**Kick-off: six-axis painting robot**

Our customers are small and mid-size powder-coating shops. They order from a catalogue and want to replace hand spraying on hanging parts. They need a six-axis jointed robot arm that stands on the shop floor and arrives with its powder gun fitted. The same arm must take other tools later. It sits in the middle of the market, so cost matters, but not above uptime. Plan for 1,500 a year.

**Work**
- Payload 12 kg at 1,440 mm level reach, from the swivel axis to the wrist centre. The load's centre of mass may lie 80 mm ahead of the tool face and 50 mm off its axis.
- At 1 m from the swivel axis, the wrist centre covers heights from 0.5 to 2.0 m above the floor.
- Swivel at least ±150°. The three main axes reach at least 180°/s, the three wrist axes 360°/s.
- The nozzle repeats its path within ±1 mm.

**Fits**
- Existing tools: 62 mm pilot, eight M4 on a 56 mm circle starting at 22.5°, one 4 mm pin at 28 mm radius.
- Tool hoses in a 40 mm bundle must be able to run inside the forearm and wrist.
- The gun weighs 0.5 kg and has two M5 threads 45 mm apart. Its nozzle is 322 mm from its rear.
- 5 bar air and 17 signal wires are available at the elbow.
- Supply is 200 V three-phase, 1.5 kW. The controller is a separate project.

**Site**
- Floor footing within 520 mm square. Whole machine under 250 kg.
- Powder dust and wash-down: IP54 for the body, IP67 for the wrist.
- ISO 10218-1 applies. If control fails, mechanical stops on the three main axes must hold the loaded arm at full speed.

Processes and suppliers are open.

---

I start with the loads. The payload weighs 118 N. With its centre 80 mm ahead of the flange and 50 mm off axis, and the flange 100 mm from the bend axis, the lever is √(180² + 50²) = 187 mm. That makes 22 N m on bend and roll, and 5.9 N m on the flange axis. For the big joints I allow 17 kg for the lower arm, 19 for the elbow housing, 8 for the forearm and 3 for the wrist. Stretched level, the payload puts 118 × 1.465 = 173 N m on the shoulder and the arm itself about 300, so about 470 N m in all. The elbow sees about 175.

**Height and reach**

The links are 155 mm out to the shoulder, 614 to the elbow, then 200 up and 640 along the forearm. Reach is 155 + 614 + √(640² + 200²) = 1,440 mm. The shoulder axis is 450 above the robot's foot. At 1 m from the swivel axis the wrist can go √(1,284² − 845²) = 967 mm above or below the shoulder. Bolted to the floor, it would top out at 1.42 m against the 2.0 m asked. Longer links would cure that but load every joint. An 810 mm pedestal puts the shoulder at 1.26 m, near the middle of the window, and costs only a square tube between two plates.

The lower arm could be a fork or a single beam. The shoulder motor lies on the joint axis and ends 169 mm to the left of the swivel plane. A fork would have to pass outside it, which makes the shoulder over 300 mm wide. I take a single beam on the right and let the reducer's angular-contact pair carry the overhang. The forearm then stays in the swivel plane.

Swivel and shoulder share one size of cycloidal reducer, 121:1; the elbow has a smaller one, 126:1. Motors of 2.9, 6.4 and 2.4 N m, after losses and within the reducers' ratings, give 280, 600 and 240 N m. The shoulder holds its 470 and the elbow its 175 without a balancer. At 200°/s the shoulder motor turns 4,030 rpm, below its 5,000.

The arm's joint screws hold by friction. At the shoulder, 18 M8 at 25 kN, μ = 0.15 and a mean radius of 54.7 mm carry 3.7 kN m against a 1.5 kN m peak. Nine at the elbow carry 1.2 against 0.61.

**An empty middle for the hoses**

The hose bundle decides the wrist. I keep a 50 mm way through roll shaft, forearm root and flange, and put every drive beside it.

For roll, a 50:1 strain-wave unit sits 74.4 mm off axis and drives a 44:75 spur pair. A hollow reducer round the bore would save the gears, but I expect it to cost more than this small unit. The unit's 21 N m becomes 35 at the joint.

For bend and flange, a motor straight on the bend axis is simplest. But the reducer ends 67 mm from the middle and the motor is 100 long, so that side would reach 167 mm. With both motors lying across the forearm's hump and belts in the cheeks, the covers end at 83 mm. The bend belt is 18:30 into a 50:1 strain-wave unit, 83:1 in all, for 27 N m. The flange belt is 18:88, followed by 16:24 bevels and a 17:93 spur pair, 40:1 in all, for 16 N m. The flange motor must also make up for bend movement, which the controller handles.

Gear play reaches the nozzle, 437 mm from the flange axis. Both spur meshes are therefore set by eccentrics, and the bevels by a shim and a spacer, to 0.02 mm. Flange play is 0.02/37.2 + 0.02/(15 × 5.47) = 0.78 mrad and roll play 0.02/46.9 = 0.43 mrad, together about 0.5 mm at the nozzle. Spur run-out of 0.011 mm can raise that to 0.76.

**Stopping a loaded arm**

Stretched and loaded, the arm has about 67 kg m² round the swivel. At 220°/s that is ½ × 67 × 3.84² ≈ 494 J. The motor rotors, taken as solid cylinders and with their input gears, add about 25 J at the swivel, 52 at the shoulder and 20 at the elbow. So the swivel has 519 J to stop.

A lug on the turning head meets a steel dog between urethane springs in a tower on the base. Pressed to half its length, the urethane takes an estimated 7.5 J/cm³. A spring 40 mm long would take 273 J, about half, and leave the rest to friction and wind-up of the castings, which I can't count on. The springs are therefore 80 mm long and take 72.8 × 7.5 = 546 J each. Pressed that far they swell to about 52 mm, but their pocket is only 44.5 mm high and must be enlarged. Grey iron is too brittle for that blow, so base and head are ductile iron.

Shoulder and elbow have urethane blocks. The moving arm brings 315 and 86 J. If it is level and falling, its weight adds 470 × 24/138 = 82 J at the shoulder and 175 × 14/87.5 = 28 J at the elbow while the blocks give way. With the rotors that makes 449 and 134 J. Blocks 42 and 25 mm wide would take only 335 and 110 J. At 60 and 32 mm they take 65.3 × 7.5 = 490 J and 19.4 × 7.5 = 145 J.

These sums have the motors cut. A motor that still drives at its rated torque would add 280 × 40/210 = 53 J at the swivel, 600 × 24/138 = 104 at the shoulder and 240 × 14/87.5 = 38 at the elbow, where the springs and blocks have 27, 41 and 11 J left. So the controller needs a stop circuit that works even when its motion control has failed. Before the blow it must cut the amplifiers' torque as well as open their contactor, since their capacitors can drive a motor on. At full speed the stops lie only 2°, or 9 ms, beyond the range, so the circuit must trip on too high a speed near the range's ends, not on passing them.

**Making it**

At 1,500 a year, sand casting suits the large pieces. Cores form the harness rooms and the closed cell in the lower arm, which a die-casting tool cannot draw. Lower arm, elbow housing, forearm and wrist body are aluminium A356, heat-treated, since iron would weigh 2.6 times as much. The castings get draft, core openings and milled seats. The lower arm's two joint faces are cut in one set-up, so the axes stay parallel. Sheet covers and small plates are laser-cut. Steel shafts are turned, and ground where bearings or seals run. Spur gears are hobbed, induction- or case-hardened and ground. Motors, reducers, bearings, belts, bevels and gun are bought.

**Cables that turn with the joints**

The main harness loops round the post in the base, rises into a trough on the head and runs along a channel in the lower arm. Bushes grip it on both sides of shoulder and elbow. The wrist leads wind twice round the roll shaft like a clock spring and go through a 16 mm hole beside the hose way. They are a wear part and unplug under the elbow's dome. A 6 × 4 hose and the 17 wires end on a plate at the elbow. The amplifiers stay in the controller.

**Putting it together**

The pedestal is welded first. Base, swivel reducer and head go on as one unit, then the shoulder reducer, motors and lower arm. The elbow comes with its roll drive built in. Forearm and wrist follow, then the wrist leads, belts, main harness, covers and gun. Motor plates slide in slots to tension the belts. The encoder battery comes out on its own cover, and the swivel stop's rod has an M10 thread for a puller, so its springs can be renewed.

**Against the targets**

- Payload and reach: met for holding torque, on the mass allowances. Reach is 1,440 mm; bend needs about 23.5 N m with the wrist's own weight, and has 27. Fast cycles with the full offset load are to be tested.
- Height at 1 m: met, 0.29 to 2.23 m.
- Swivel and speeds: met by gearing, ±170°, 200°/s or more on the main axes and 410°/s or more on the wrist. Whether the 1 kW shoulder motor can raise the stretched, loaded arm that fast has to be worked out from its torque curve.
- Path within ±1 mm: to be tested. Gear play uses 0.5 to 0.76 mm before reducers and castings flex.
- Tool and gun fits: met, with a 62 mm spigot, eight M4 on 56 mm from 22.5°, a 4 mm pin at 28 mm and gun holes 45 mm apart. The hose way narrows to 44 mm in the gun bracket, for a 40 mm bundle. Hose life at full bend is to be tested.
- Air and wires: met in count; the hose is to be tested at 5 bar.
- Supply: missed on a fast lift at full stretch, otherwise to be tested. The motors add up to 2.5 kW, so 1.5 kW relies on them not all working hard at once. Raising the stretched, loaded arm at 180°/s misses it: the shoulder alone takes 470 × 3.14 = 1.48 kW, and more than 1.5 with losses. The controller needs an energy store for that, or the customer must be asked about a slower lift.
- Footing: met, 460 mm square.
- Mass: estimated at 208 kg. The thick iron base may add a tenth, which leaves 21 kg below 250 for dust-zone equipment; to be weighed with it.
- IP54 and IP67: to be tested.
- Stops and ISO 10218-1: not shown. With the motors cut, the three main axes have 546 J against 519 at the swivel once the springs' pocket is enlarged, 490 against 449 at the shoulder and 145 against 134 at the elbow, only 5 to 9% over. If control fails and a motor still drives, they don't hold. The need therefore rests on the separate stop circuit, which is to be tested with the controller. The urethane's 7.5 J/cm³ is an estimate, so it and the castings behind it are to be tested with full-speed hits. Springs and blocks must grow if it proves lower. The rest of the standard is to be tested and assessed. Springs and blocks are replaced after such a hit.
- Uptime: open until the lives of reducers, belts and wrist leads are worked out.
- Price: not costed; supplier quotes are needed before release.

Two more weak spots. The farthest encoder loses an estimated 0.21 V of the 0.25 V allowed. Measure this with the controller's cable on, and thicken the supply pair if it loses more. And the motors are neither pressurised nor explosion-protected, so the need to work in powder dust is missed. The gun sprays powder around this arm, so all its electrics, from motors and plugs to the encoder battery and its board, must be certified for that dust zone, in pressurised housings where no certified type fits. That will cost more and take more room. The zone's class, the certified types and the sizes of the housings have to be worked out before sale.

The model below still has the ordinary electrics and the tight spring pocket. I won't release it for building until they are changed.

design.py (build123d, millimetres) builds the pieces and their assembly, and ends with product, the parts list, where each made piece names the folder of its shop programs. Its other words: bodies: what moves as one, the first standing still; joins: how the copies of a body hold; joints: a tree, each at 0 in the pose drawn; couples: gears, screws, belts and cables; cables: drawn only; order: each copy with the way it comes from, and how far; show: about six seconds of the product at work; stands: false if it is held, hung or bolted down; mounted: what a wall, door or bench holds; yearly: how many are made in a year; spec: the ratings, loads, sizes and flows of such a product; drives: what moves each axis; tools: tool points with their payload; unit: two parts of one bought reducer or screw; harnesses: wires and cables with their ends, holds and runs, cut to length. Part 1 of 5:

FILE: design.py
"""Six-axis hollow-wrist robot, 12 kg at 1,440 mm, on a pedestal, with an electrostatic powder gun."""
from collections import namedtuple
from functools import cache
from math import acos, atan2, cos, degrees, dist, hypot, pi, radians, sin, sqrt, tan

from build123d import *


def polar(r, angle, centre=(0, 0)):
    return centre[0] + r * cos(radians(angle)), centre[1] + r * sin(radians(angle))


def circle_of(count, d, first=0, centre=(0, 0)):
    return [polar(d / 2, first + k * 360 / count, centre) for k in range(count)]


def corners_of(a, b, centre=(0, 0)):
    return [(centre[0] + i * a / 2, centre[1] + j * b / 2) for i in (-1, 1) for j in (-1, 1)]


# ---- Axes. Each link has its own frame: x forward, y to the robot's left, z up in the home pose.
SHOULDER = (155, 450)
ARM_LENGTH, ELBOW_RISE, FOREARM_LENGTH, FLANGE_X = 614, 200, 640, 100
POSE = dict(S=52, L=36.5, U=-64.5, R=14, B=91, T=5)
RANGE = dict(S=(-170, 170), L=(-90, 155), U=(-85, 150), R=(-180, 180), B=(-135, 135), T=(-360, 360))
SPEED = dict(S=220, L=200, U=220, R=410, B=410, T=610)

# ---- Shop sizes
DRAFT, LEAD_IN, PLAY, SHEET, SPOT_FACE, WASHER_T = 1.5, 0.4, 0.04, 2.5, 2, 1.6
RING_GRIP, SMALL_RING_GRIP = 0.02, 0.01  # N7 seats for pressed outer rings
SHAFT_GRIP, SMALL_SHAFT_GRIP, SLIP, CLAMP_GAP = 0.01, 0.005, 0.01, 0.2  # k5 journals, g5 seats, and the gap under a cap that clamps a bearing's ring
PITCH = {3: 0.5, 4: 0.7, 5: 0.8, 6: 1, 8: 1.25, 10: 1.5, 12: 1.75, 16: 2, 16.66: 1.337}
CLEAR = {3: 3.4, 4: 4.5, 5: 5.5, 6: 6.6, 8: 9, 16: 18}

# ---- Bought drive units, to catalogue sizes
Servo = namedtuple("Servo", "frame flange body brake cap cap_d pilot circle screw shaft shaft_length")
SERVO_S = Servo(90, 10, 107, 22, 37, 68, 80, 100, 6, 19, 35)
SERVO_L = Servo(110, 12, 110, 24, 37, 74, 95, 130, 8, 19, 35)
SERVO_U = SERVO_S._replace(body=74)
SERVO_R = Servo(60, 6, 38, 20, 20, 50, 50, 70, 4, 11, 24)
SERVO_W = Servo(40, 5, 58, 22, 20, 37, 30, 46, 4, 8, 20)
Cycloid = namedtuple("Cycloid", "d flange spigot case carrier length circle screw motor rows ratio")
BIG = Cycloid(189, (22, 44), 160, (6, 66), 140, 70, 175, 8, 88, ((60, (-22.5, -7.5, 7.5, 22.5)), (44, (-10, 10))), 121)
SMALL = Cycloid(133, (18, 38), 113, (5, 58), 94, 62, 123, 5, 78, ((35, (-25, 0, 25)),), 126)
Wave = namedtuple("Wave", "d flange spigot output circle count screw output_circle output_count ratio")
WAVE_R = Wave(79, (15, 25), 63, 40, 71, 4, 4, 27, 6, 50)
WAVE_B = Wave(90, (24, 28), 72, 48, 82, 12, 3, 30, 8, 50)
Ring = namedtuple("Ring", "bore d width")
B71820, B71815, B6808, B3804, B688 = Ring(100, 125, 13), Ring(75, 95, 10), Ring(40, 52, 7), Ring(20, 32, 10), Ring(8, 16, 5)
NEEDLE, CROSSED = Ring(10, 14, 12), Ring(70, 86, 8)
B6004, B6901 = Ring(20, 42, 12), Ring(12, 24, 6)  # in the motors
SEAL_ROLL, SEAL_NOSE, SEAL_BORE, SEAL_BEND = Ring(105, 120, 7), Ring(75, 85, 7), Ring(55, 63, 5), Ring(60, 70, 4)
EARTH_WASHER, SPRING_WASHER = Ring(5.3, 10, 1), Ring(5.1, 9.2, 1.2)  # ISO 7089 and DIN 127 for M5
SEAL_RAMP, SHORT_RAMP, RING_RAMP = (1.8, 4), (1, 2.2), 1  # lead-ins: height and length of 24 degree ramps for lips (DIN 3760), and height of a 30 degree one for O-rings
CORD, GLAND = 2, (2.8, 1.6)  # O-rings, and their grooves' width and depth: 20% squeeze

# ---- Pedestal
PEDESTAL_H, PLATE_T, FLOOR_W = 810, 16, 460
COLUMN_W, COLUMN_WALL, COLUMN_R = 250, 6, 15
ANCHORS, JACKS, JACK_LENGTH = corners_of(410, 410), circle_of(4, 380), 80
VENT_D = 40

# ---- Base
FOOT_W, FOOT_T, FOOT_BOLTS = 320, 21, corners_of(286, 286)
FOOT_DOWELS = [(-112, -145), (112, 145)]
RELIEF_W, RELIEF_H = 168, 4
DRUM_R, DRUM_H, DRUM_WALL = 162, 140, 9
BASE_FLOOR, BOX_FLOOR = 30, 15  # the drum's floor, 26 thick, takes the overturning moment from the post to the feet
BOX_REAR, BOX_W, BOX_Z, BOX_WALL = -268, 250, (6, 126), 8
TOWER_X, TOWER_W, TOWER_TOP = (-267, -221), 240, 182
TOWER_SCREWS, ROOF_SCREWS = [(-258, -108), (-230, 108)], [(-211, -95), (-211, -50)]
ROD_AT, ROD_D, ROD_GRIP, ROD_LENGTH, DOG, SPRING = (-239, 160), 20, 0.03, 230, (55, 40, 25), Ring(21, 40, 80)  # the swivel's stop: a steel dog on a rod, between urethane springs of 40 stroke
ROD_THREAD = (10, 18)  # size and depth of the thread by which a puller draws the rod when the springs are renewed
V_RING = (6.5, 8)  # section height and fitted width of the swivel's seal
POST_D, POST_BORE, POST_Z, PILOT_DEPTH = 162, 142, (124, 144), 4
POST_FACE, POST_PAD, HOSE_WAY, BASE_EARTHS = -86, ((-32, 32), (47, 104)), (0, 88), [(y, 60) for y in (20, 0, -20)]  # a milled pad, bare of paint, with an earth screw for each conductor
FEED_FACE, FEED_TOP = POST_FACE + 2, 138  # the pad runs on, as cast, into the post's roof, whose riser feeds it
PANEL_MID, PANEL_T = (0, sum(BOX_Z) / 2), 5
PANEL_SCREWS = [*corners_of(232, 104, PANEL_MID), *circle_of(2, 106, 90, PANEL_MID)]
Socket = namedtuple("Socket", "at length screws window levers")
POWER_SOCKET = Socket((34, PANEL_MID[1]), 93, (32, 83), (35, 65), (0, 180))  # heavy-duty housing 10B, EN 175301-801, with a lever above and one below
ENCODER_SOCKET = Socket((92, PANEL_MID[1]), 80, (32, 70), (35, 52), (-90,))  # heavy-duty housing 6B, with one lever, on its free side
SOCKET_W, SOCKET_H, HOOD_H, GLAND_H = 43, 24, 72, 90
USER_IN, AIR_IN, EARTH_AT, USER_D, AIR_D = (-8, 38), (-8, 71), (63, 102), 22, 16.66  # air: G3/8
BOARD_AT, BOARD_SIZE, BOARD_T, STANDOFF = (-71, 79), (76, 54), 1.6, 8
HATCH_AT, HATCH, HATCH_WINDOW = (BOARD_AT[0], PANEL_MID[1]), (94, 105, 18), (78, 84, 2)  # the battery's cover and its window: width, height, corner radius
HATCH_SCREWS, COVER_WASHER = corners_of(56, 94, HATCH_AT), Ring(4.3, 9, 0.8)
BOARD_HOLES = corners_of(BOARD_SIZE[0] - 9, BOARD_SIZE[1] - 9)
BOARD_PARTS = dict(J1=(2, 18), J2=(-17, 3), J3=(-14, -20), J4=(0, -20), J5=(10, 3))  # pin 1 of each plug
BATTERY_AT, BATTERY_D, BATTERY_L = (-80, 34), 14.5, 50
GREASE_IN, GREASE_D, HOSE_D, UNION_H = (-8, 99), 10, 6, 16  # grease: M10x1

# ---- Turning head
SKIRT_R, SKIRT_Z, CAM_R, LUG_R, LUG_TOP = 190, (143, 156), 201, 216, 178
HEAD_TOP, DECK_Z, TROUGH_Z, TROUGH_Y, TROUGH_WALL = 228, 245, 190, -215, 7
S_CASE_Z, S_MOTOR_Z = POST_Z[1] + BIG.flange[1], POST_Z[1] + BIG.motor
TROUGH = [(-58, 148, 8), (-144, 106, 110), (-198, -10, 190), (-166, -150, 190), (-93, TROUGH_Y, 0), (114, TROUGH_Y, 0), (114, -60, 0), (-58, -60, 0)]
DECK_OPENING = [(-74, 128, 8), (-133, 92, 90), (-183, -10, 170), (-153, -140, 170), (-88, -197, 10), (-22, -197, 8), (-22, -130, 8), (-76, -128, 30), (-127, -6, 100), (-121, 72, 30), (-74, 94, 8)]
DECK_EDGE = [(-6, TROUGH_Y, 4), (-6, -114, 4), (-62, -114, 8), (-62, -78, 10), (-106, 0, 60), (-114, 64, 20), (-92, 78, 10), (-58, 80, 4)]
DECK_SCREWS = [(-66, 135), (-127, 103), (-164, 46), (-181, -22), (-173, -88), (-147, -150), (-94, -204), (-14, -206), (-14, -168), (-14, -122), (-76, -84), (-112, -4), (-66, 88)]
NOSE = [(-2, DECK_Z), (45, 277), (113, 260), (102, TROUGH_Z)]
SIDE_SCREWS = [(-84, 237), (-84, 197), (-22, 239), (20, 196), (46, 269), (103, 238), (96, 197)]
RING_R, RING_Y, RING_BACK = 109, -68, -34
L_FACE_Y = RING_Y - BIG.flange[0]
L_MOTOR_Y = L_FACE_Y + BIG.motor
UPRIGHT = [(-32, 222), (54, 428), (230, 382), (142, 222)]
STOP_BLOCK, STOP_TOP = (58, 28), 584
STOP_SCREWS = [(SHOULDER[0] + x, RING_Y + 16) for x in (-4, 20)]
BUFFER_AT, BUFFER_Z, BUFFER_WAY = (-92, 38), 274, 235
LIFTING_PAD, SIDE_PLUG = (-33, -92), (-69, 238.5)
EYE_BOSSES = (((60, 112), HEAD_TOP + 18), ((215, -51), 558))  # with the lifting pad, three sling legs round the centre of mass
GREASE_R = 68

# ---- Hard stops of L and U: urethane blocks on the lower arm meet the ends of a rib on the head and of one on the elbow housing.
# Pressed to half their length they take 490 J and 145 J; the stretched arm with 12 kg, its weight and the rotors bring 449 J and 134 J at full speed.
Stop = namedtuple("Stop", "r ends width length")
L_STOP = Stop(138, (216, 261), 60, 48)
U_STOP, OVERRUN = Stop(87.5, (29, 86), 32, 28), 2
PAD_Y, PAD_T, PAD_SEAT = -82.5, 24, 6  # the blocks' middle plane and thickness, and the height of their screws' seat

# ---- Lower arm
HUB_R, HUB_Y, WEB_Y, BACK_Y, RIM_Y = 105, -84, -134, -122, -205
KNUCKLE_R, KNUCKLE_Y = 60, -92
CROWN_Y, FLOOR_Y, CELL_WALL, CORE_HOLES, CORE_HOLE_D = -95, -160, 7, [(-3, 204), (-3, 425)], 42  # the closed cell
U_FACE_Y = KNUCKLE_Y - PILOT_DEPTH
ARM_COVER = [(-59, 208, 4), (33, 216, 4), (33, 440, 6), (-20, 462, 20), (-59, 454, 8)]
ARM_SCREWS = [(-52, 222), (27, 246), (-52, 404), (27, 398), (-52, 440), (27, 430)]
HUB_PORT, HUB_SCREW = polar(45, 198), polar(51, 216)
ARM_EARTH, ARM_EARTH_Y, EARTH_BOSS = (2, 345), FLOOR_Y - 3, 18  # a milled boss, bare of paint
EARTH_RIB = ((0, 22), (-7, 7))  # measured from the boss, which it feeds from the channel's front wall
MARK_BOSS, MARK_Y = ((-52, -16), (470, 502)), -86

# ---- Elbow housing and roll drive
ELBOW_R, ELBOW_Y, U_MOTOR_Y, NECK_Y = 85, (-64, 30), U_FACE_Y + SMALL.motor, (-55, 29)
ROLL_AXIS, ROLL_R, ROLL_X = (0, ELBOW_RISE), 74, (125, 238)
DOME_Y, DOME_TOP, DOME_WALL = -106, -150, 4
DOME = [(127, 130, 26), (226, 130, 26), (226, 252, 34), (127, 252, 26)]
DOME_SCREWS = [(152, 238), (206, 230), (210, 146)]
SNOUT_AT, SNOUT_WAY, SNOUT_D = (116, 132), 210, 56
USER_PLATE = [(90, 26, 8), (134, 26, 8), (222, 112, 6), (214, 126, 6), (140, 126, 8), (90, 96, 8)]
USER_SCREWS = [(97, 33), (176, 75), (208, 119), (98, 93)]
USER_OUT, AIR_OUT, BRANCH_OUT, BRANCH_D, USER_T = (146, 89), (176, 104), (122, 60), 30, 3
ELBOW_PORT, ROLL_PORTS = (0, -51), [polar(42.5, a, ROLL_AXIS) for a in (60, 270)]
ROLL_MODULE, ROLL_TEETH, ROLL_GEAR_X, PINION_WAY = 1.25, (44, 75), (130, 142), 150
PINION_AT = polar(ROLL_MODULE * sum(ROLL_TEETH) / 2, PINION_WAY, ROLL_AXIS)
GEAR_COVER_X, ADAPTER_T, REAR_BEARING_X, FRONT_BEARING_X, SHAFT_END, LOOP_X = 115, 11, 147, 227, 142, (161, 221)
GEAR_COVER_SCREWS = [(55, 232), (55, 168), (0, 137), (-94, 140), (-97, 196), (-22, 269)]
PIN_WAY, ECCENTRIC = PINION_WAY - 90, 0.2  # the line of the gear cover's two pins, and the throw of the eccentrics that set the spur meshes
COVER_PINS = circle_of(2, 126, PIN_WAY, ROLL_AXIS)
RETAINER_T, RETAINER_SCREWS, ROLL_GEAR_SCREWS = 10, circle_of(6, 136, 30), circle_of(8, 65)
ROLL_SCREWS = [polar(40, a) for a in (24, 156, 190, 230, 310, 350)]
WIRE_WAY, WIRE_WAY_D, WIRE_WAY_X, ROLL_PILOT = (0, 39), 16, LOOP_X[1] + 2, 58

# ---- Forearm and belt drives
FOREARM_X, ROOT_T, CHEEK_IN, CHEEK_FLOOR, CHEEK_OUT, CHEEK_R, RIM_W, COVER_T = 250, 16, 58, 63, 80, 59, 11, 3
FORK_X, MOTOR_ROOM = 470, 50
B_MOTOR_AT, T_MOTOR_AT, MOTOR_SEAT, MOTOR_PLATE, PLATE_SCREW_X = (335, 52), (399, 52), 58.5, (80, 41, 4), 31.5
Belt = namedtuple("Belt", "pitch line groove depth tip back teeth hub motor")
B_BELT, T_BELT = Belt(5, 0.57, 2.9, 1.97, 0.5, 1.9, (18, 30), 32, B_MOTOR_AT), Belt(3, 0.38, 1.75, 1.17, 0.25, 1.3, (18, 88), 20, T_MOTOR_AT)  # 5GT and 3GT
GROOVE_FLANK = 10  # a GT groove has a round root, flanks at this angle and rounded tips
BELT_Y, PULLEY_Y, SET_SCREW_Y, SHAFT_FLAT = (68, 77), (62.8, 67.5, 77.5, 78.5), 65.2, 0.5
GUARD, GUARD_T = [(7, 7, 3), (89, 7, 3), (89, 58, 6), (76, 73, 10), (7, 73, 3)], 1.5  # measured from midway between the motors
GUARD_X, GUARD_SCREWS, GUARD_TIE = (B_MOTOR_AT[0] + T_MOTOR_AT[0]) / 2, [(20, 14), (82, 25)], (42, 62)
B_UNIT_TURN = 5  # the bend belt passes between the heads of the reducer's screws

# ---- Wrist
WRIST_HALF, WRIST_FRONT, NOSE_D, NOSE_FRONT, BORE = 56, 80, 110, 95, 50
EAR_Y, EAR_R, B_FACE_Y, BEVEL_POCKET, WRIST_PORT = 31, (47, 33), CHEEK_FLOOR - WAVE_B.flange[0], 42, (67.5, 0)
WRIST_MODULE, SPUR_TEETH, BEVEL_MODULE, BEVEL_TEETH, BEVEL_FACE = 0.8, (17, 93), 1.25, (16, 24), 6
BACKLASH = 0.02  # of a mesh, as set by its eccentric or its shims; each gear gives half. The spur flanks are ground after hardening, so run-out swings it by 0.011 at most
LAYSHAFT_Y = -WRIST_MODULE * sum(SPUR_TEETH) / 2
WHEEL_X, SLEEVE_X, SLEEVE_D, SPUR_X, FLANGE_BEARING_X, BORE_SEAL_X = (7, 19), (23, 65), 19, (67, 75), 78, 57
TRUNNION_Y, TRUNNION_SCREWS, INPUT_BEARING_Y = (56.5, 62.5), circle_of(6, 50, 30), 62
CAP_PILOT, CAP_D, CAP_SCREWS = 75, 90, circle_of(8, 82, 22.5)
NOSE_SCREWS, FLANGE_GEAR_SCREWS = circle_of(6, 99, 30), circle_of(8, 62)
SPIGOT_D, TOOL_SCREWS, TOOL_PIN = 62, circle_of(8, 56, 22.5), (0, 28)

# ---- Gun and harness holds
BRACKET_T, BRACKET_BAR, BRACKET_RECESS = 12, 14, 2
GUN_Y, GUN_Z, GUN_STATIONS, GUN_BLOCK, GUN_W, GUN_D, GUN_SCREWS, GUN_THREAD = -115, 20, (0, 113, 219, 303, 322), 80, 26, 33, (20, 65), 7.5
TIE_REACH, TIE_T, TIE_SCREWS = 25, 2, [(-6, -16), (6, -16)]
BASE_TIE, HEAD_TIE = (116, 140), (112, 108)  # radius and angle
TRUNK_D, CLIP_W, CLIP_T, CLIP_REACH = 38, 15, 1.5, 8
SLEEVE_Y, LEAD_D = -182, 8
TONGUE_AT, TONGUE_W, TONGUE_ROOT, TONGUE_TIE, TONGUE_SLANT = (169, 216), 10, 11, (8, 28), 15  # the wrist leads are tied on a tangent to their coil
NOSE_CLIP, ARM_CLIPS = ((60, 231), 50), (((-20, 250), 90), ((-22, 420), 90))  # place and heading
BUNDLE_D, BUSH_W, CUFF, TROUGH_BUSH, SNOUT_WALL = 15.5, 20, 16, (-22, (-180, 217)), (27, 6)
Gland = namedtuple("Gland", "width height bore grip")
SNOUT_GLAND, BRANCH_GLAND = Gland(35, 20.5, BUNDLE_D, SNOUT_WALL[1]), Gland(20, 10, 11, 16)  # U-shaped; height: from the flat to the bore's centre
TROUGH_GLAND = Gland(24, TROUGH_BUSH[1][0] - TROUGH_Y, BUNDLE_D, BUSH_W)

BASE = Pos(0, 0, PEDESTAL_H)
HEAD = BASE * Rot(0, 0, POSE["S"])
ARM = HEAD * Pos(SHOULDER[0], 0, SHOULDER[1]) * Rot(0, POSE["L"], 0)
ELBOW = ARM * Pos(0, 0, ARM_LENGTH) * Rot(0, -POSE["U"], 0)
FOREARM = ELBOW * Pos(0, 0, ELBOW_RISE) * Rot(POSE["R"], 0, 0)
WRIST = FOREARM * Pos(FOREARM_LENGTH, 0, 0) * Rot(0, -POSE["B"], 0)
TOOL = WRIST * Rot(POSE["T"], 0, 0)


# ================================================================ Sketch planes and features
def level(z):
    return Plane.XY.offset(z)


def side(y):
    """Sketches in (x, z); extrudes to the robot's right."""
    return Plane.XZ.offset(-y)


def across(x):
    """Sketches in (y, z); extrudes forward."""
    return Plane.YZ.offset(x)


def outline(corners, inset=0):
    """A closed outline through corners (u, v) or (u, v, radius)."""
    if sum(a[0] * b[1] - a[1] * b[0] for a, b in zip(corners, [*corners[1:], corners[0]])) < 0:
        corners = corners[::-1]
    points, bends = [Vector(*c[:2]) for c in corners], []
    for k, (corner, p) in enumerate(zip(corners, points)):
        back, on = (points[k - 1] - p).normalized(), (points[(k + 1) % len(points)] - p).normalized()
        radius, half = sum(corner[2:]), radians(back.get_angle(on)) / 2
        reach = radius / tan(half)
        bends.append([p + back * reach, p + (back + on).normalized() * (radius / sin(half) - radius), p + on * reach] if radius else [p])
    with BuildSketch() as sketch:
        with BuildLine():
            for last, bend in zip([bends[-1], *bends], bends):
                Line(last[-1], bend[0])
                if len(bend) == 3:
                    ThreePointArc(*bend)
        make_face()
        if inset:
            offset(amount=-inset)
    return sketch.sketch


def oblong(u, v, r=0):
    return outline([(u[0], v[0], r), (u[1], v[0], r), (u[1], v[1], r), (u[0], v[1], r)])


def discs(d, spots=((0, 0),)):
    with BuildSketch() as sketch:
        with Locations(*spots):
            Circle(d / 2)
    return sketch.sketch


def annulus(size):
    with BuildSketch() as sketch:
        Circle(size.d / 2)
        Circle(size.bore / 2, mode=Mode.SUBTRACT)
    return sketch.sketch


def pad(plane, sketch, height, draft=0, edge=0, foot=0):
    """A sketch raised from a plane, with draft, its far edge and its near edge rounded."""
    way = plane.z_dir * (1 if height > 0 else -1)
    with BuildPart() as body:
        if height > 0:
            extrude(plane * sketch, height, taper=draft)
        else:
            extrude(plane * sketch, -height, taper=draft)
            mirror(about=plane, mode=Mode.REPLACE)
        for radius, end in ((edge, -1), (foot, 0)):
            if radius:
                fillet(body.edges().group_by(Axis(plane.origin, way))[end], radius)
    return body.part


def spun(plane, profile, centre=(0, 0)):
    """A profile of (radius, height) or (radius, height, corner radius), revolved about a plane's normal."""
    with BuildPart() as body:
        revolve(Plane.XZ * outline(profile), Axis.Z)
    return plane.location * Pos(*centre) * body.part


def edges_near(part, *spots):
    return [min(part.edges(), key=lambda edge: (edge @ 0.5 - Vector(spot)).length) for spot in spots]


def stepped(steps, inside=False, ramp=()):
    """Steps (diameter, from, to) as a contour of (radius, station), with a lead-in on every proud corner; ramp: station, height and length of a seal's longer one."""
    out, points = (-1 if inside else 1), []
    for k, (d, start, end) in enumerate(steps):
        for other, at, way in ((k - 1, start, 1), (k + 1, end, -1)):
            proud = not 0 <= other < len(steps) or out * (d - steps[other][0]) > 2 * LEAD_IN
            height, length = ramp[1:] if ramp and ramp[0] == at else (LEAD_IN, LEAD_IN)
            points += [(d / 2 - out * height, at), (d / 2, at + way * length)][::way] if proud else [(d / 2, at)]
    return points


Turned = namedtuple("Turned", "outside inside ramp", defaults=[(), ()])


def turned(shape):
    bore = stepped(shape.inside, True) if shape.inside else [(0, shape.outside[0][1]), (0, shape.outside[-1][2])]
    return spun(level(0), stepped(shape.outside, ramp=shape.ramp) + bore[::-1])


# A machined feature. way: the side that the tool comes from; top and floor: stations along that axis; spots: centres in the sketch plane; sealed: an O-ring enters it.
Cut = namedtuple("Cut", "name kind way top floor d spots pitch through sealed", defaults=[((0, 0),), 0, False, False])


def sign(way):
    return 1 if way[0] == "+" else -1


def spot_plane(way, station, spot=(0, 0), turn=0):
    """The place on a face that looks along way."""
    plane = {"X": across, "Y": side, "Z": level}[way[1]](station)
    normal = Vector(*[sign(way) * (axis == way[1]) for axis in "XYZ"])
    return Plane(plane.from_local_coords(spot), plane.x_dir, normal).location * Rot(0, 0, turn)


def tapped(name, way, top, depth, d, spots, through=False, pitch=0):
    return Cut(name, "tap", way, top, top - sign(way) * depth, d, spots, pitch or PITCH[d], through)


def grease_port(way, top, depth, spot):
    return tapped("grease port", way, top, depth, GREASE_D, [spot], True, 1)


def motor_groove(servo, way, top, spot=(0, 0)):
    """The step round a motor's pilot that takes its O-ring."""
    return Cut("O-ring groove", "bore", way, top, top - sign(way) * GLAND[1], servo.pilot + 2 * GLAND[0], [spot])


def cutter(cut):
    """Kinds: seat (bored to a fit, with a lead-in), bore, sink (flat counterbore), drill (through), ream, tap, countersink."""
    r, depth = cut.d / 2, abs(cut.top - cut.floor)
    profile = [(r, 0), (r, -depth), (0, -depth)]
    if cut.kind == "seat":
        profile[:1] = [(r + RING_RAMP, 0), (r, -RING_RAMP / tan(radians(30)))] if cut.sealed else [(r + LEAD_IN, 0), (r, -LEAD_IN)]
    if cut.kind == "countersink":
        profile[1:] = [(0, -r)]
    if cut.kind == "ream" and not cut.through and cut.d > 12:
        profile[2] = (0, -depth - r * tan(radians(31)))
    if cut.kind == "tap" and not cut.through:
        core, run_out = r - cut.pitch / 2, depth + 2 * cut.pitch
        profile[2:] = [(core, -depth), (core, -run_out), (0, -run_out - core * tan(radians(20)))]
    return spun(level(0), [(0, 0), *profile])


def machine(cuts):
    """Takes the features out of the part that is being built."""
    tools = [(cut, cutter(cut)) for cut in cuts]
    add([spot_plane(cut.way, cut.top, spot) * tool for cut, tool in tools for spot in cut.spots], mode=Mode.SUBTRACT)


def flank(module, teeth):
    """Radius and half angle of an involute tooth of 20 degrees, from root to tip."""
    pitch, alpha = module * teeth / 2, radians(20)
    base, root, tip = pitch * cos(alpha), pitch - 1.25 * module, pitch + module
    half = (pi * module - BACKLASH) / (4 * pitch) + tan(alpha) - alpha
    radii = [max(base, root) + (tip - max(base, root)) * k / 2 for k in range(3)]
    rows = [(r, degrees(half - tan(acos(base / r)) + acos(base / r))) for r in radii]
    return [(root, rows[0][1])] * (root < base) + rows


def tooth_outline(module, teeth):
    """A spur gear with a tooth on +x."""
    rows, step, edges = flank(module, teeth), 360 / teeth, []
    for k in range(teeth):
        a, b = [polar(r, k * step + h) for r, h in rows], [polar(r, (k + 1) * step - h) for r, h in rows]
        root = [*a[:-2][::-1], *b[:-2]]
        edges += [Edge.make_three_point_arc(*a[:-4:-1]), *map(Edge.make_line, root, root[1:]), Edge.make_three_point_arc(*b[-3:])]
        edges.append(Edge.make_line(b[-1], polar(rows[-1][0], (k + 1) * step + rows[-1][1])))
    return Wire(edges)


def spur_gear(blank, module, teeth):
    """A turned blank with teeth on its largest step."""
    rim, (_, start, end) = module * (teeth - 2.7), max(blank.outside)
    with BuildPart() as gear:
        add(turned(blank._replace(outside=[(rim, a, b) if (a, b) == (start, end) else (d, a, b) for d, a, b in blank.outside])))
        extrude(level(start) * Face(tooth_outline(module, teeth), [Wire.make_circle(rim / 2 - 1)]), end - start, dir=(0, 0, 1))
    return gear.part


def tie_place(radius, angle, z, hanging=False):
    """A tie bracket whose finger runs round the swivel axis; its foot points inward on the base and outward under the head."""
    return Rot(0, 0, angle - 90) * Pos(0, radius, z) * Rot(180 * hanging, 0, 0)


def tie_holes(place):
    return [tuple((place * Pos(*spot)).position)[:2] for spot in TIE_SCREWS]


def rim_place(r, angle, y, centre=(0, 0)):
    """The place on the rim of a hub that lies along y."""
    (x, z), (u, v) = polar(r, angle, centre), polar(1, angle)
    return Plane((x, y, z), x_dir=(0, 1, 0), z_dir=(u, 0, v)).location


RIM_THREAD = tapped("rim screw", "+Z", 0, 11, 5, [(0, 0)])


def stop_rib(stop, centre=(0, 0), grow=0):
    """A sector of a ring, as wide as the blocks that meet its ends."""
    first, last = stop.ends
    with BuildSketch() as rib:
        add(Pos(*centre) * annulus(Ring(2 * stop.r - stop.width, 2 * stop.r + stop.width, 0)))
        add(outline([centre, polar(2 * stop.r, first, centre), polar(2 * stop.r, last, centre)]), mode=Mode.INTERSECT)
        fillet(rib.vertices(), 2)
        if grow:
            offset(amount=grow)
    return rib.sketch


def gland_outline(gland, lip=0):
    """The bore's centre is the origin, and the flat lies toward -v."""
    with BuildSketch() as sketch:
        Circle(gland.width / 2 + lip)
        Rectangle(gland.width + 2 * lip, 2 * gland.width, align=(Align.CENTER, Align.MAX))
        split(bisect_by=Plane.XZ.offset(gland.height), keep=Keep.BOTTOM)
    return sketch.sketch


def clip_hole(clip, d=TRUNK_D):
    """The screw of a P-clip lies to the right of the bundle's heading."""
    return polar(d / 2 + CLIP_REACH, clip[1] - 90, clip[0])


# ================================================================ Pedestal
FLOOR_CUTS = [tapped("jack screws", "+Z", PLATE_T, PLATE_T, 12, JACKS, True)]
TOP_CUTS = [tapped("robot bolts", "+Z", PLATE_T, PLATE_T, 16, FOOT_BOLTS, True), Cut("dowels", "ream", "+Z", PLATE_T, 0, 12, FOOT_DOWELS, through=True)]


def floor_plate_blank():
    with BuildSketch() as blank:
        RectangleRounded(FLOOR_W, FLOOR_W, 6)
        add(discs(CLEAR[16], ANCHORS), mode=Mode.SUBTRACT)
        Circle(VENT_D / 2, mode=Mode.SUBTRACT)
    return blank.sketch


def top_plate_blank():
    with BuildSketch() as blank:
        RectangleRounded(FOOT_W + 4, FOOT_W + 4, 6)
        Circle(VENT_D / 2, mode=Mode.SUBTRACT)
    return blank.sketch


def make_floor_plate():
    with BuildPart() as plate:
        extrude(floor_plate_blank(), PLATE_T)
        machine(FLOOR_CUTS)
    return plate.part


def make_top_plate():
    with BuildPart() as plate:
        extrude(top_plate_blank(), PLATE_T)
        machine(TOP_CUTS)
    return plate.part


def make_column():
    with BuildPart() as column:
        with BuildSketch():
            RectangleRounded(COLUMN_W, COLUMN_W, COLUMN_R)
            offset(amount=-COLUMN_WALL, mode=Mode.SUBTRACT)
        extrude(amount=PEDESTAL_H - 2 * PLATE_T)
    return column.part


# ================================================================ Base
def carrier_screws(unit, centre=(0, 0)):
    """Three clusters, one on each post of a cycloidal reducer's carrier."""
    return [polar(r, post + a, centre) for post in (30, 150, 270) for r, angles in unit.rows for a in angles]


def case_screws(unit, centre=(0, 0)):
    return circle_of(12, unit.circle, 15, centre)


def motor_screws(servo, centre=(0, 0)):
    return circle_of(4, servo.circle, 45, centre)


BASE_TIE_PLACE, HEAD_TIE_PLACE = tie_place(*BASE_TIE, BASE_FLOOR), tie_place(*HEAD_TIE, S_CASE_Z, True)
TROUGH_TIE_PLACE = tie_place(150, 222, TROUGH_Z + TROUGH_WALL) * Pos(0, 4) * Rot(0, 0, 180)
MOTOR_TIE_PLACE = Pos(20, 104, HEAD_TOP)
POST_ROOF, STOP_HALF = POST_Z[0] - SPOT_FACE, DOG[2] / 2 + SPRING.width


@cache
def base_casting():
    with BuildPart() as base:
        add(pad(level(RELIEF_H), discs(2 * DRUM_R), DRUM_H - RELIEF_H, 1))
        add(pad(across(BOX_REAR), outline([(-BOX_W / 2 - 2, BOX_Z[0]), (BOX_W / 2 + 2, BOX_Z[0]), (BOX_W / 2 - 0.5, BOX_Z[1], 6), (0.5 - BOX_W / 2, BOX_Z[1], 6)]), 190))
        add(pad(level(0), oblong((-FOOT_W / 2, FOOT_W / 2), (-FOOT_W / 2, FOOT_W / 2), 16), FOOT_T, DRAFT, edge=2.5))
        add(pad(level(BOX_Z[1] - 2), oblong(TOWER_X, (-TOWER_W / 2, TOWER_W / 2), 3), TOWER_TOP - BOX_Z[1] + 2))
        pocket = SPRING.d / 2 + 2.5  # for the swivel's stop, open toward the head
        add(pad(level(ROD_AT[1] - pocket), oblong((ROD_AT[0] - pocket, TOWER_X[1] + 8), (-STOP_HALF, STOP_HALF), 2.5), 3 * pocket, foot=2), mode=Mode.SUBTRACT)
        add(pad(side(FOOT_W), outline([(-RELIEF_W / 2 - 8, -1), (RELIEF_W / 2 + 8, -1), (RELIEF_W / 2, RELIEF_H), (-RELIEF_W / 2, RELIEF_H)]), 2 * FOOT_W), mode=Mode.SUBTRACT)
        # ring-shaped room for the harness loop, round the post that carries the reducer
        room = DRUM_R - DRUM_WALL
        add(spun(level(0), [(POST_D / 2, BASE_FLOOR, 12), (room, BASE_FLOOR, 8), (room - 2, DRUM_H + 1), (POST_D / 2, DRUM_H + 1)]), mode=Mode.SUBTRACT)
        add(pad(level(DRUM_H), discs(POST_D), POST_Z[1] + PILOT_DEPTH - DRUM_H))
        add(pad(across(-60), oblong(*POST_PAD, 8), POST_FACE + 60))  # pad for the grease hose and the earth screws
        add(pad(across(-60), oblong(POST_PAD[0], (HOSE_WAY[1], FEED_TOP), 8), FEED_FACE + 60))
        add(pad(level(0), discs(POST_BORE), POST_ROOF, edge=3), mode=Mode.SUBTRACT)
        half, low, high = BOX_W / 2 - BOX_WALL, BOX_FLOOR, BOX_Z[1] - BOX_WALL
        ramp = spun(level(0), [(0, 0), (DRUM_R + 2 * BASE_FLOOR, 0), (DRUM_R, BASE_FLOOR + 1), (0, BASE_FLOOR + 1)])
        add(pad(across(BOX_REAR + 14), oblong((-half, half), (low, high), 8), 156, foot=4) - ramp, mode=Mode.SUBTRACT)
        add(pad(across(BOX_REAR), oblong((6 - half, half - 6), (low + 6, high - 7), 9), 22), mode=Mode.SUBTRACT)
        on_foot = [(x, way * y, FOOT_T) for x, y in (polar(DRUM_R, 45), polar(DRUM_R, 116), (-130, BOX_W / 2)) for way in (1, -1)]
        fillet(edges_near(base, (-DRUM_R, 0, BOX_Z[1]), *on_foot), 4)
    return base.part


BASE_CUTS = [
    Cut("carrier screw faces", "sink", "-Z", POST_ROOF, POST_Z[0], 14, carrier_screws(BIG)),
    Cut("foot bolts", "drill", "-Z", 0, FOOT_T, CLEAR[16], FOOT_BOLTS),
    Cut("dowels", "ream", "-Z", 0, FOOT_T, 12, FOOT_DOWELS, through=True),
    Cut("carrier seat", "seat", "+Z", POST_Z[1] + PILOT_DEPTH, POST_Z[1], BIG.carrier),
    Cut("carrier screws", "drill", "+Z", POST_Z[1], POST_Z[0], CLEAR[8], carrier_screws(BIG)),
    Cut("foot bolt faces", "sink", "+Z", FOOT_T, FOOT_T - SPOT_FACE, 26, FOOT_BOLTS),
    grease_port("+Z", POST_Z[1], POST_Z[1] - POST_ROOF, (0, 0)),
    tapped("tower lid", "+Z", TOWER_TOP, 10, 5, TOWER_SCREWS),
    tapped("connector plate", "-X", BOX_REAR, 9, 5, PANEL_SCREWS),
]
BASE_JIG = [
    Cut("stop rod", "ream", "+Y", TOWER_W / 2, TOWER_W / 2 - ROD_LENGTH, ROD_D, [ROD_AT]),
    tapped("tie bracket", "+Z", BASE_FLOOR, 9, 4, tie_holes(BASE_TIE_PLACE)),
    tapped("roof screws", "+Z", BOX_Z[1], BOX_WALL, 5, ROOF_SCREWS, True),
    Cut("hose way", "drill", "-X", POST_FACE, 2 - POST_BORE / 2, WIRE_WAY_D, [HOSE_WAY]),
    tapped("earth", "-X", POST_FACE, 10, 5, BASE_EARTHS),
]


def make_base():
    with BuildPart() as base:
        add(base_casting())
        machine(BASE_CUTS + BASE_JIG)
    return base.part


DOG_X = (-DOG[1] / 2, DOG[0] - DOG[1] / 2)
DOG_CUTS = [Cut("rod", "drill", "+Z", DOG[2] / 2, -DOG[2] / 2, ROD_D + 0.5)]


def make_stop_dog():
    with BuildPart() as dog:
        extrude(oblong(DOG_X, (-DOG[1] / 2, DOG[1] / 2)), DOG[2] / 2, both=True)
        machine(DOG_CUTS)
    return dog.part


def tower_lid_blank():
    with BuildSketch() as blank:
        add(oblong((TOWER_X[0] + 3, TOWER_X[1] + 6), (-TOWER_W / 2, TOWER_W / 2), 3))
        add(discs(CLEAR[5], TOWER_SCREWS), mode=Mode.SUBTRACT)
    return blank.sketch


def make_tower_lid():
    with BuildPart() as lid:
        extrude(tower_lid_blank(), SHEET)
    return lid.part


BOARD_POSTS = [(BOARD_AT[0] + u, BOARD_AT[1] + v) for u, v in BOARD_HOLES]
BATTERY_CLIP = (BATTERY_AT, 180)
SOCKET_SCREWS = [spot for socket in (POWER_SOCKET, ENCODER_SOCKET) for spot in corners_of(*socket.screws, socket.at)]
PANEL_CUTS = [tapped("sockets and battery cover", "+Z", PANEL_T, PANEL_T, 4, SOCKET_SCREWS + HATCH_SCREWS, True), tapped("earth", "+Z", PANEL_T, PANEL_T, 5, [EARTH_AT], True)]
HATCH_CUTS = [tapped("board", "+Z", PANEL_T, PANEL_T, 3, BOARD_POSTS, True), tapped("battery clip", "+Z", PANEL_T, PANEL_T, 5, [clip_hole(BATTERY_CLIP, BATTERY_D)], True)]


def connector_plate_blank():
    with BuildSketch() as blank:
        add(oblong((1 - BOX_W / 2, BOX_W / 2 - 1), (BOX_Z[0] + 1, BOX_Z[1] - 1), 5))
        for d, spots in ((CLEAR[5], PANEL_SCREWS), (USER_D + 0.4, [USER_IN]), (round(AIR_D), [AIR_IN]), (GREASE_D + 0.4, [GREASE_IN])):
            add(discs(d, spots), mode=Mode.SUBTRACT)
        for socket in (POWER_SOCKET, ENCODER_SOCKET):
            with Locations(socket.at):
                RectangleRounded(*socket.window, 3, mode=Mode.SUBTRACT)
        with Locations(HATCH_AT):
            RectangleRounded(*HATCH_WINDOW, mode=Mode.SUBTRACT)
    return blank.sketch


def make_connector_plate():
    with BuildPart() as plate:
        extrude(connector_plate_blank(), PANEL_T)
        machine(PANEL_CUTS)
    return plate.part


def battery_cover_blank():
    with BuildSketch() as blank:
        with Locations(HATCH_AT):
            RectangleRounded(*HATCH)
        add(discs(CLEAR[4], HATCH_SCREWS), mode=Mode.SUBTRACT)
    return blank.sketch


def make_battery_cover():  # it comes off with the battery and its board, while the connector plate stays on
    with BuildPart() as cover:
        extrude(battery_cover_blank(), PANEL_T)
        machine(HATCH_CUTS)
    return cover.part


def make_battery_board():
    with BuildPart() as board:
        with BuildSketch():
            Rectangle(*BOARD_SIZE)
            add(discs(3.2, BOARD_HOLES), mode=Mode.SUBTRACT)
        extrude(amount=BOARD_T)
    return board.part


TIE_W, TIE_FOOT, TIE_FINGER = 24, 22, (30, 10)


def tie_angle(top):
    return pad(across(-TIE_W / 2), outline([(-TIE_FOOT, 0), (0, 0, 2 * TIE_T), (0, top), (-TIE_T, top), (-TIE_T, TIE_T, TIE_T), (-TIE_FOOT, TIE_T)]), TIE_W)


def tongue_blade():
    """Its head keeps the tie on."""
    with BuildSketch() as blade:
        add([oblong((-TONGUE_W / 2, TONGUE_W / 2), (-21, 5)), oblong((-TONGUE_W / 2 - 3, TONGUE_W / 2 + 3), (4, 8), 1)])
    return Pos(*TONGUE_TIE) * Rot(0, 0, -TONGUE_SLANT) * blade.sketch


def make_lead_tongue():  # it reaches into the elbow housing's window and holds the wrist leads pointing at their coil
    with BuildPart() as tongue:
        add(tie_angle(TONGUE_ROOT))
        add(pad(side(0), tongue_blade(), TIE_T))
        extrude(discs(CLEAR[4], TIE_SCREWS), TIE_T, mode=Mode.SUBTRACT)
    return tongue.part


def make_tie_bracket():
    """An angle with a finger; the bundle lies along the finger and a cable tie goes round both."""
    length, height = TIE_FINGER
    top = TIE_REACH + height / 2
    with BuildPart() as bracket:
        add(tie_angle(top))
        add(pad(side(0), oblong((-length, 0), (top - height, top)), TIE_T))
        extrude(discs(CLEAR[4], TIE_SCREWS), TIE_T, mode=Mode.SUBTRACT)
    return bracket.part


# ================================================================ Turning head
BUFFER = Plane((*BUFFER_AT, BUFFER_Z), x_dir=(*polar(1, BUFFER_WAY + 90), 0), z_dir=(*polar(1, BUFFER_WAY), 0))
BUFFER_THREAD = tapped("buffer", "+Z", 0, 12, 6, [(0, 0)])
CLIP_SEAT_Y = SLEEVE_Y + TRUNK_D / 2 + CLIP_T
HEAD_BLENDS = [(2, (-129, -95, TROUGH_Z)), (4, (32, -52, HEAD_TOP)), (2, (125, 0, HEAD_TOP)), (2, (151, -52, 286), (117, -52, 286)), (2, (88, -52, 364)), (6, (-58, 19, HEAD_TOP))]
RIB_Y = CROWN_Y + 2.5
BRANCH_NOTCH = Plane((TROUGH[0][0] - BRANCH_GLAND.grip, 108, DECK_Z - BRANCH_GLAND.height), x_dir=(0, -1, 0), z_dir=(1, 0, 0))  # where the motor leads leave the trough
TROUGH_NOTCH = Plane((TROUGH_BUSH[0], *TROUGH_BUSH[1]), x_dir=(0, 0, -1), z_dir=(1, 0, 0))


@cache
def head_casting():
    low, high = SKIRT_Z
    with BuildPart() as trough:
        add(pad(level(TROUGH_Z), outline([(x, y - (y == TROUGH_Y), r) for x, y, r in TROUGH], -1), 100, 1))
        split(bisect_by=side(TROUGH_Y), keep=Keep.BOTTOM)
        add(pad(side(200), outline([(-220, TROUGH_Z), (-220, DECK_Z), NOSE[0], (*NOSE[1], 6), (*NOSE[2], 6), (*NOSE[3], 6)]), 500), mode=Mode.INTERSECT)
        add(pad(across(-10), outline([(-128, DECK_Z, 6), (-134, 300), (0, 300), (0, DECK_Z)]), 140), mode=Mode.SUBTRACT)
    with BuildPart() as upright:
        add(spun(side(0), [(0, -RING_Y), (RING_R, -RING_Y, 4), (RING_R, -RING_BACK, 14), (84, -L_MOTOR_Y), (0, -L_MOTOR_Y)], SHOULDER))
        add(pad(side(-52), outline(UPRIGHT), -RING_Y - 53, edge=4, foot=4))
        with BuildSketch(level(HEAD_TOP - 6)):  # buttress behind the ring
            add(oblong((84, 122), (-60, 62), 16))
        with BuildSketch(level(300)):
            add(oblong((122, 160), (-60, 22), 16))
        with BuildSketch(level(385)):
            add(oblong((164, 204), (-60, -16), 16))
        loft()
    with BuildPart() as head:
        add(spun(level(0), [(0, low), (SKIRT_R + 0.3, low), (SKIRT_R, high, 4), (163, high + 12, 8), (160, TROUGH_Z + 6, 20), (144, HEAD_TOP, 16), (0, HEAD_TOP)]))
        with BuildSketch(level(low + 1)):  # the rim is wider where a limit switch can run
            Circle(CAM_R)
            Polygon((0, 0), polar(SKIRT_R - 4, 40), polar(300, 75), polar(300, 115), polar(SKIRT_R - 4, 152), align=None, mode=Mode.INTERSECT)
        extrude(amount=high - low - 2)
        lug = [(158, 36, 0), (200, 16, 12), (LUG_R, 18.5, 3)]  # meets the dog in the base's tower
        add(pad(level(low + 1), outline([*lug, *[(x, -y, r) for x, y, r in lug[::-1]]]), LUG_TOP - low - 1, edge=2))
        add(pad(level(high - 2), discs(44, [polar(187, 198)]), 20), mode=Mode.SUBTRACT)  # flat on the skirt
        add(trough.part)
        add(upright.part)
        width, depth = STOP_BLOCK
        add(pad(level(SHOULDER[1] + 97), oblong((SHOULDER[0] - width / 2, SHOULDER[0] + width / 2), (RING_Y + 2, RING_Y + 2 + depth), 4), STOP_TOP - SHOULDER[1] - 97, edge=2))
        add(pad(side(-55), stop_rib(L_STOP, SHOULDER), -55 - RIB_Y, edge=1))
        add([pad(level(top), discs(26, [spot]), -32, foot=2) for spot, top in EYE_BOSSES])
        add(pad(side(-60), outline([(47, 298, 3), (66, 289, 3), (75, 310, 3), (56, 320, 3)]), 15, edge=2))  # zero-mark pad
        add(pad(level(HEAD_TOP - 2), oblong((-52, 4), (-110, -56), 8), 32, edge=3))  # lifting pad
        half = SERVO_S.frame / 2 + 1
        add(pad(level(HEAD_TOP), oblong((-half, half), (-half, half), 20), S_MOTOR_Z - HEAD_TOP))
        add(pad(BUFFER, outline([(-21, -50), (21, -50), (21, 22, 20), (-21, 22, 20)]), -28, edge=4, foot=3))
        # bell over the harness loop, with the ring that takes the reducer's case
        add(spun(level(0), [(0, low - 1), (153, low - 1), (150, TROUGH_Z + 2, 14), (138, HEAD_TOP - 10, 8), (104, HEAD_TOP - 10, 6), (102, S_CASE_Z), (0, S_CASE_Z)]), mode=Mode.SUBTRACT)
        add(pad(Plane(HEAD_TIE_PLACE), oblong((-14, 14), (-26, 14), 5), -33))
        floor = TROUGH_Z + TROUGH_WALL
        add(pad(level(floor), outline(DECK_OPENING), DECK_Z - floor, foot=4), mode=Mode.SUBTRACT)
        add(pad(level(floor + 4), outline([(-96, -92), (-40, -118), (-40, -140), (-96, -140)]), HEAD_TOP - 14 - floor), mode=Mode.SUBTRACT)  # the bell's roof runs out flat into the trough
        add(pad(side(-154), outline([(-76, floor + 5, 6), (91, floor + 3, 10), (96, 250, 6), (48, 261, 8), (2, 232, 8), (-76, 232, 6)]), 90), mode=Mode.SUBTRACT)
        add(pad(side(-155), outline([(-70, floor + 1, 6), (70, floor + 1, 6), (70, 250, 6), (22, 250, 6), (0, 238, 8), (-70, 238, 6)]), 46), mode=Mode.SUBTRACT)
        add(pad(side(SLEEVE_Y + 24), outline([(36, 240), (74, 208), (128, 272), (80, 300)]), 48, edge=8, foot=8), mode=Mode.SUBTRACT)  # the sleeve's way out
        add(pad(across(94), oblong((SLEEVE_Y - 21, SLEEVE_Y + 21), (244, 290), 6), 30), mode=Mode.SUBTRACT)
        add(pad(side(-136), discs(16, [clip_hole(NOSE_CLIP)]), -136 - CLIP_SEAT_Y))
        # a wall shuts the trough off from its open nose; the side cover holds the trunk's grommet in it
        add(pad(across(TROUGH_BUSH[0]), oblong((TROUGH_Y, -152), (floor, DECK_Z - 2)), BUSH_W))
        add(pad(TROUGH_NOTCH, gland_outline(TROUGH_GLAND), BUSH_W), mode=Mode.SUBTRACT)
        add(pad(BRANCH_NOTCH.offset(-6), gland_outline(BRANCH_GLAND), 40), mode=Mode.SUBTRACT)
        for radius, *spots in HEAD_BLENDS:
            fillet(edges_near(head, *spots), radius)
    return head.part

HEAD_CUTS = [
    Cut("case seat", "seat", "-Z", S_CASE_Z, S_MOTOR_Z - 14, BIG.spigot, sealed=True),
    Cut("motor pilot", "seat", "-Z", S_MOTOR_Z - 14, S_MOTOR_Z, SERVO_S.pilot, through=True),
    motor_groove(SERVO_S, "+Z", S_MOTOR_Z),
    tapped("case screws", "-Z", S_CASE_Z, 16, 8, case_screws(BIG)),
    tapped("motor screws", "-Z", S_MOTOR_Z - 14, 14, SERVO_S.screw, motor_screws(SERVO_S), True),
    grease_port("-Z", S_MOTOR_Z - 14, HEAD_TOP - S_MOTOR_Z + 14, (0, GREASE_R)),
    tapped("tie bracket", "-Z", S_CASE_Z, 10, 4, tie_holes(HEAD_TIE_PLACE)),
    Cut("case flange", "bore", "-Y", RING_Y, L_FACE_Y + BIG.flange[1], BIG.d + 2, [SHOULDER]),
    Cut("case seat", "seat", "-Y", L_FACE_Y + BIG.flange[1], L_MOTOR_Y - 14, BIG.spigot, [SHOULDER], sealed=True),
    tapped("case screws", "-Y", L_FACE_Y + BIG.flange[1], 16, 8, case_screws(BIG, SHOULDER)),
    tapped("side cover", "-Y", TROUGH_Y, 9, 4, SIDE_SCREWS),
    tapped("side plug", "-Y", TROUGH_Y, 9, 8, [SIDE_PLUG]),
    motor_groove(SERVO_L, "+Y", L_MOTOR_Y, SHOULDER),
    Cut("motor pilot", "seat", "+Y", L_MOTOR_Y - GLAND[1], L_MOTOR_Y - 14, SERVO_L.pilot, [SHOULDER], through=True),
    tapped("motor screws", "+Y", L_MOTOR_Y, 14, SERVO_L.screw, motor_screws(SERVO_L, SHOULDER), True),
    grease_port("+Y", L_MOTOR_Y, 14, polar(GREASE_R, 0, SHOULDER)),
]
HEAD_JIG = [
    tapped("sleeve clip", "-Y", CLIP_SEAT_Y, 11, 5, [clip_hole(NOSE_CLIP)]),
    tapped("stop block", "-Y", RING_Y + 2, 6, 5, [(SHOULDER[0] + 21, STOP_TOP - 12)]),
    tapped("deck cover", "+Z", DECK_Z, 9, 4, DECK_SCREWS),
    tapped("tie bracket", "+Z", TROUGH_Z + TROUGH_WALL, TROUGH_WALL, 4, tie_holes(TROUGH_TIE_PLACE), True),
    tapped("tie bracket", "+Z", HEAD_TOP, 7, 4, tie_holes(MOTOR_TIE_PLACE)),
    *[tapped("lifting eye", "+Z", top, 19, 10, [spot]) for spot, top in ((LIFTING_PAD, HEAD_TOP + 30), *EYE_BOSSES)],
    tapped("stop block", "+Z", STOP_TOP, 12, 5, STOP_SCREWS),
]


def make_turning_head():
    with BuildPart() as head:
        add(head_casting())
        machine(HEAD_CUTS + HEAD_JIG)
        add(BUFFER.location * cutter(BUFFER_THREAD), mode=Mode.SUBTRACT)
    return head.part


DECK_COVER = TROUGH[:5] + DECK_EDGE  # it lies on a milled land, 7 wide at least, all round the opening


def deck_cover_blank():
    with BuildSketch() as blank:
        add(outline(DECK_COVER))
        add(discs(CLEAR[4], DECK_SCREWS), mode=Mode.SUBTRACT)
    return blank.sketch


def make_deck_cover():
    with BuildPart() as cover:
        extrude(deck_cover_blank(), SHEET)
    return cover.part


def side_cover_blank():
    rear = TROUGH[4][0]
    with BuildSketch() as blank:
        add(outline([(rear, TROUGH_Z, 3), (rear, DECK_Z, 3), *[(*corner, 6) for corner in NOSE]]))
        add([discs(CLEAR[4], SIDE_SCREWS), discs(CLEAR[8], [SIDE_PLUG])], mode=Mode.SUBTRACT)
    return blank.sketch


def make_side_cover():
    with BuildPart() as cover:
        extrude(side_cover_blank(), SHEET)
    return cover.part


# ================================================================ Lower arm
KNUCKLE = (0, ARM_LENGTH)
ARM_OUTLINE = [(-103, -6, 8), (-100, 36, 90), (-69, 118, 220), (-69, 450, 400), (-52, 545, 200), (-59, ARM_LENGTH, 6), (59, ARM_LENGTH, 6), (38, 480, 400), (38, 215, 420), (100, 36, 90), (103, -6, 8)]
ARM_CHANNEL = [(-92, -40), (-90, 30, 80), (-46, 130, 200), (-46, 470, 300), (-42, 545, 200), (-52, 650), (54, 650), (18, 480, 400), (18, 205, 400), (90, 30, 80), (92, -40)]
ARM_BOW = [(BACK_Y, -20), (BACK_Y, 640), (WEB_Y + 3, 640), (WEB_Y + 3, 580, 90), (RIM_Y, 456, 30), (RIM_Y, 200, 30), (WEB_Y - 9, 76, 150), (WEB_Y - 3, -20)]
ARM_FLOOR = [(WEB_Y, -60), (WEB_Y, 80, 100), (FLOOR_Y, 200, 100), (FLOOR_Y, 462, 60), (WEB_Y, 550, 60), (WEB_Y, 700), (RIM_Y - 9, 700), (RIM_Y - 9, -60)]
ARM_CROWN = [(-90, -6, 8), (-82, 36, 90), (-34, 125, 140), (-34, 450, 400), (-46, 545, 200), (-52, ARM_LENGTH, 6), (54, ARM_LENGTH, 6), (30, 480, 400), (30, 215, 420), (92, 36, 90), (95, -6, 8)]
CELL = [(-67, 92, 10), (-57, 132, 100), (-57, 450, 200), (-46, 516, 10), (34, 516, 10), (31, 480, 200), (31, 215, 300), (72, 92, 10)]
CELL_CROWN = [(-46, 95, 10), (-31, 132, 80), (-31, 450, 200), (-35, 513, 10), (29, 513, 10), (25, 480, 200), (25, 215, 300), (65, 95, 10)]
GATE_X, GATE_Z, GATE_T = HUB_R + 2, (-44, -10), 9
KNUCKLE_SCREW = rim_place(KNUCKLE_R + 1, 165, BACK_Y, KNUCKLE)


def pad_seats(stop, limits, centre=(0, 0)):
    """Where the lower arm's two blocks stand, and the heading in which they look at the rib."""
    angles = [(end + limit + way * OVERRUN, way) for end, limit, way in zip(stop.ends, limits, (-1, 1))]
    return [(polar(stop.length, angle + way * 90, polar(stop.r, angle, centre)), angle - way * 90) for angle, way in angles]


def anvil_outline(stop, seats):
    """The cast boss between the two blocks."""
    (a, a_look), (b, b_look) = seats
    corners = ((a, a_look - 90), (a, a_look + 90), (b, b_look - 90), (b, b_look + 90))
    return outline([(*polar(stop.width / 2 + 4, way, seat), 3) for seat, way in corners], (ANVIL_Y - PAD_Y) * tan(radians(1)))


ANVIL_Y, PAD_SEATS = BACK_Y + 5, {"Shoulder": pad_seats(L_STOP, RANGE["L"]), "Elbow": pad_seats(U_STOP, RANGE["U"], KNUCKLE)}
STOP_PADS = [(name, rim_place(0, look, PAD_Y, spot) * Rot(0, 1, 0)) for name, seats in PAD_SEATS.items() for spot, look in seats]
ARM_ANGLED = [(KNUCKLE_SCREW, RIM_THREAD), *[(place, tapped("stop pad", "+Z", 0, 12, 6, [(0, 0)])) for _, place in STOP_PADS]]


@cache
def arm_cell():
    """The cored room in the lower arm."""
    with BuildPart() as cell:
        loft([side(BACK_Y) * outline(CELL), side(CROWN_Y - CELL_WALL) * outline(CELL_CROWN)], ruled=True)
        add(pad(side(BACK_Y), outline(CELL), BACK_Y - FLOOR_Y, DRAFT))
        add(Pos(0, CELL_WALL) * pad(across(-150), outline(ARM_FLOOR), 300), mode=Mode.SUBTRACT)
        fillet(edges_near(cell, (-31, CROWN_Y - CELL_WALL, 300), (-57, FLOOR_Y + CELL_WALL, 330)), 3)
    return cell.part


@cache
def lower_arm_casting():
    """A hollow beam between two hubs. Its outer side is a channel for the harness, whose walls run out as ribs on the shoulder hub."""
    with BuildPart() as channel:
        add(pad(side(RIM_Y - 1), outline(ARM_CHANNEL), RIM_Y - 1 - BACK_Y, DRAFT))
        add(pad(across(-150), outline(ARM_FLOOR), 300), mode=Mode.INTERSECT)
        fillet(edges_near(channel, *[(x, FLOOR_Y, 330) for x in (-46, 18)]), 6)
    with BuildPart() as beam:
        add(pad(side(BACK_Y), outline(ARM_OUTLINE), BACK_Y - RIM_Y + 1, 1))
        add(pad(across(-150), outline(ARM_BOW), 300), mode=Mode.INTERSECT)
        fillet([e for e in beam.edges() if abs((e % 0.5).Y) < 0.99 and e.center().Y < BACK_Y - 1], 5)
        add(channel.part, mode=Mode.SUBTRACT)
    with BuildPart() as crown:
        loft([side(BACK_Y) * outline(ARM_OUTLINE), side(CROWN_Y) * outline(ARM_CROWN)], ruled=True)
        fillet(crown.edges().group_by(Axis.Y)[-1], 4)
    with BuildPart() as arm:
        add(spun(side(0), [(0, -HUB_Y), (HUB_R - 1, -HUB_Y, 2), (HUB_R + 0.5, -BACK_Y), (HUB_R, -WEB_Y, 10), (0, -WEB_Y)]))
        add(spun(side(0), [(0, -KNUCKLE_Y), (KNUCKLE_R, -KNUCKLE_Y, 2), (KNUCKLE_R + 1, -BACK_Y), (KNUCKLE_R + 0.5, -WEB_Y, 6), (0, -WEB_Y)], KNUCKLE))
        add([beam.part, crown.part])
        add(pad(side(BACK_Y), oblong(*MARK_BOSS, 6), BACK_Y - MARK_Y, DRAFT, edge=4))  # zero-mark boss
        for stop, seats in zip((L_STOP, U_STOP), PAD_SEATS.values()):
            add(pad(side(ANVIL_Y), anvil_outline(stop, seats), ANVIL_Y - PAD_Y - PAD_T / 2, 1, edge=1))
        add(pad(side(FLOOR_Y + 2), discs(24, [clip_hole(clip) for clip in ARM_CLIPS]), FLOOR_Y + 2 - CLIP_SEAT_Y, DRAFT))
        for sketch in (discs(EARTH_BOSS), oblong(*EARTH_RIB)):
            add(pad(side(FLOOR_Y + 2), Pos(*ARM_EARTH) * sketch, FLOOR_Y + 2 - ARM_EARTH_Y + SPOT_FACE, DRAFT))
        add(pad(across(GATE_X), outline([(BACK_Y, GATE_Z[0]), (BACK_Y, GATE_Z[1]), (BACK_Y - GATE_T, GATE_Z[1] - 0.5), (BACK_Y - GATE_T, GATE_Z[0] + 0.5)]), -22))  # the gate, milled off flat
        with Locations((0, WEB_Y - 22, -HUB_R - 16)):  # scoop in the hub's edge
            Sphere(38, rotation=(0, 90, 0), mode=Mode.SUBTRACT)
        add(arm_cell(), mode=Mode.SUBTRACT)
    return arm.part


KNUCKLE_SINK, SEAT_WASHER = 11, Ring(8.4, 15, WASHER_T)
ARM_CUTS = [
    Cut("room for the reducer's case", "bore", "+Y", HUB_Y, HUB_Y - 2, BIG.spigot + 6),
    Cut("shoulder carrier seat", "seat", "+Y", HUB_Y - 2, L_FACE_Y, BIG.carrier),
    Cut("elbow carrier seat", "seat", "+Y", KNUCKLE_Y, U_FACE_Y, SMALL.carrier, [KNUCKLE]),
    Cut("core holes", "seat", "+Y", CROWN_Y, CROWN_Y - CELL_WALL, CORE_HOLE_D, CORE_HOLES, through=True),
    Cut("shoulder screws", "drill", "+Y", L_FACE_Y, WEB_Y, CLEAR[8], carrier_screws(BIG) + [HUB_PORT]),
    Cut("elbow screws", "drill", "+Y", U_FACE_Y, WEB_Y, CLEAR[8], carrier_screws(SMALL, KNUCKLE) + [KNUCKLE]),
    Cut("elbow counterbores", "bore", "-Y", WEB_Y - 6, WEB_Y + KNUCKLE_SINK, SEAT_WASHER.d + 2, carrier_screws(SMALL, KNUCKLE)),
    Cut("earth seat", "bore", "-Y", ARM_EARTH_Y - SPOT_FACE, ARM_EARTH_Y, EARTH_BOSS + 1, [ARM_EARTH]),
    tapped("harness cover", "-Y", RIM_Y, 10, 5, ARM_SCREWS),
]
HUB_SPOT_FACES = Cut("shoulder screw faces", "sink", "-Y", WEB_Y, WEB_Y + SPOT_FACE, SEAT_WASHER.d + 2, carrier_screws(BIG))
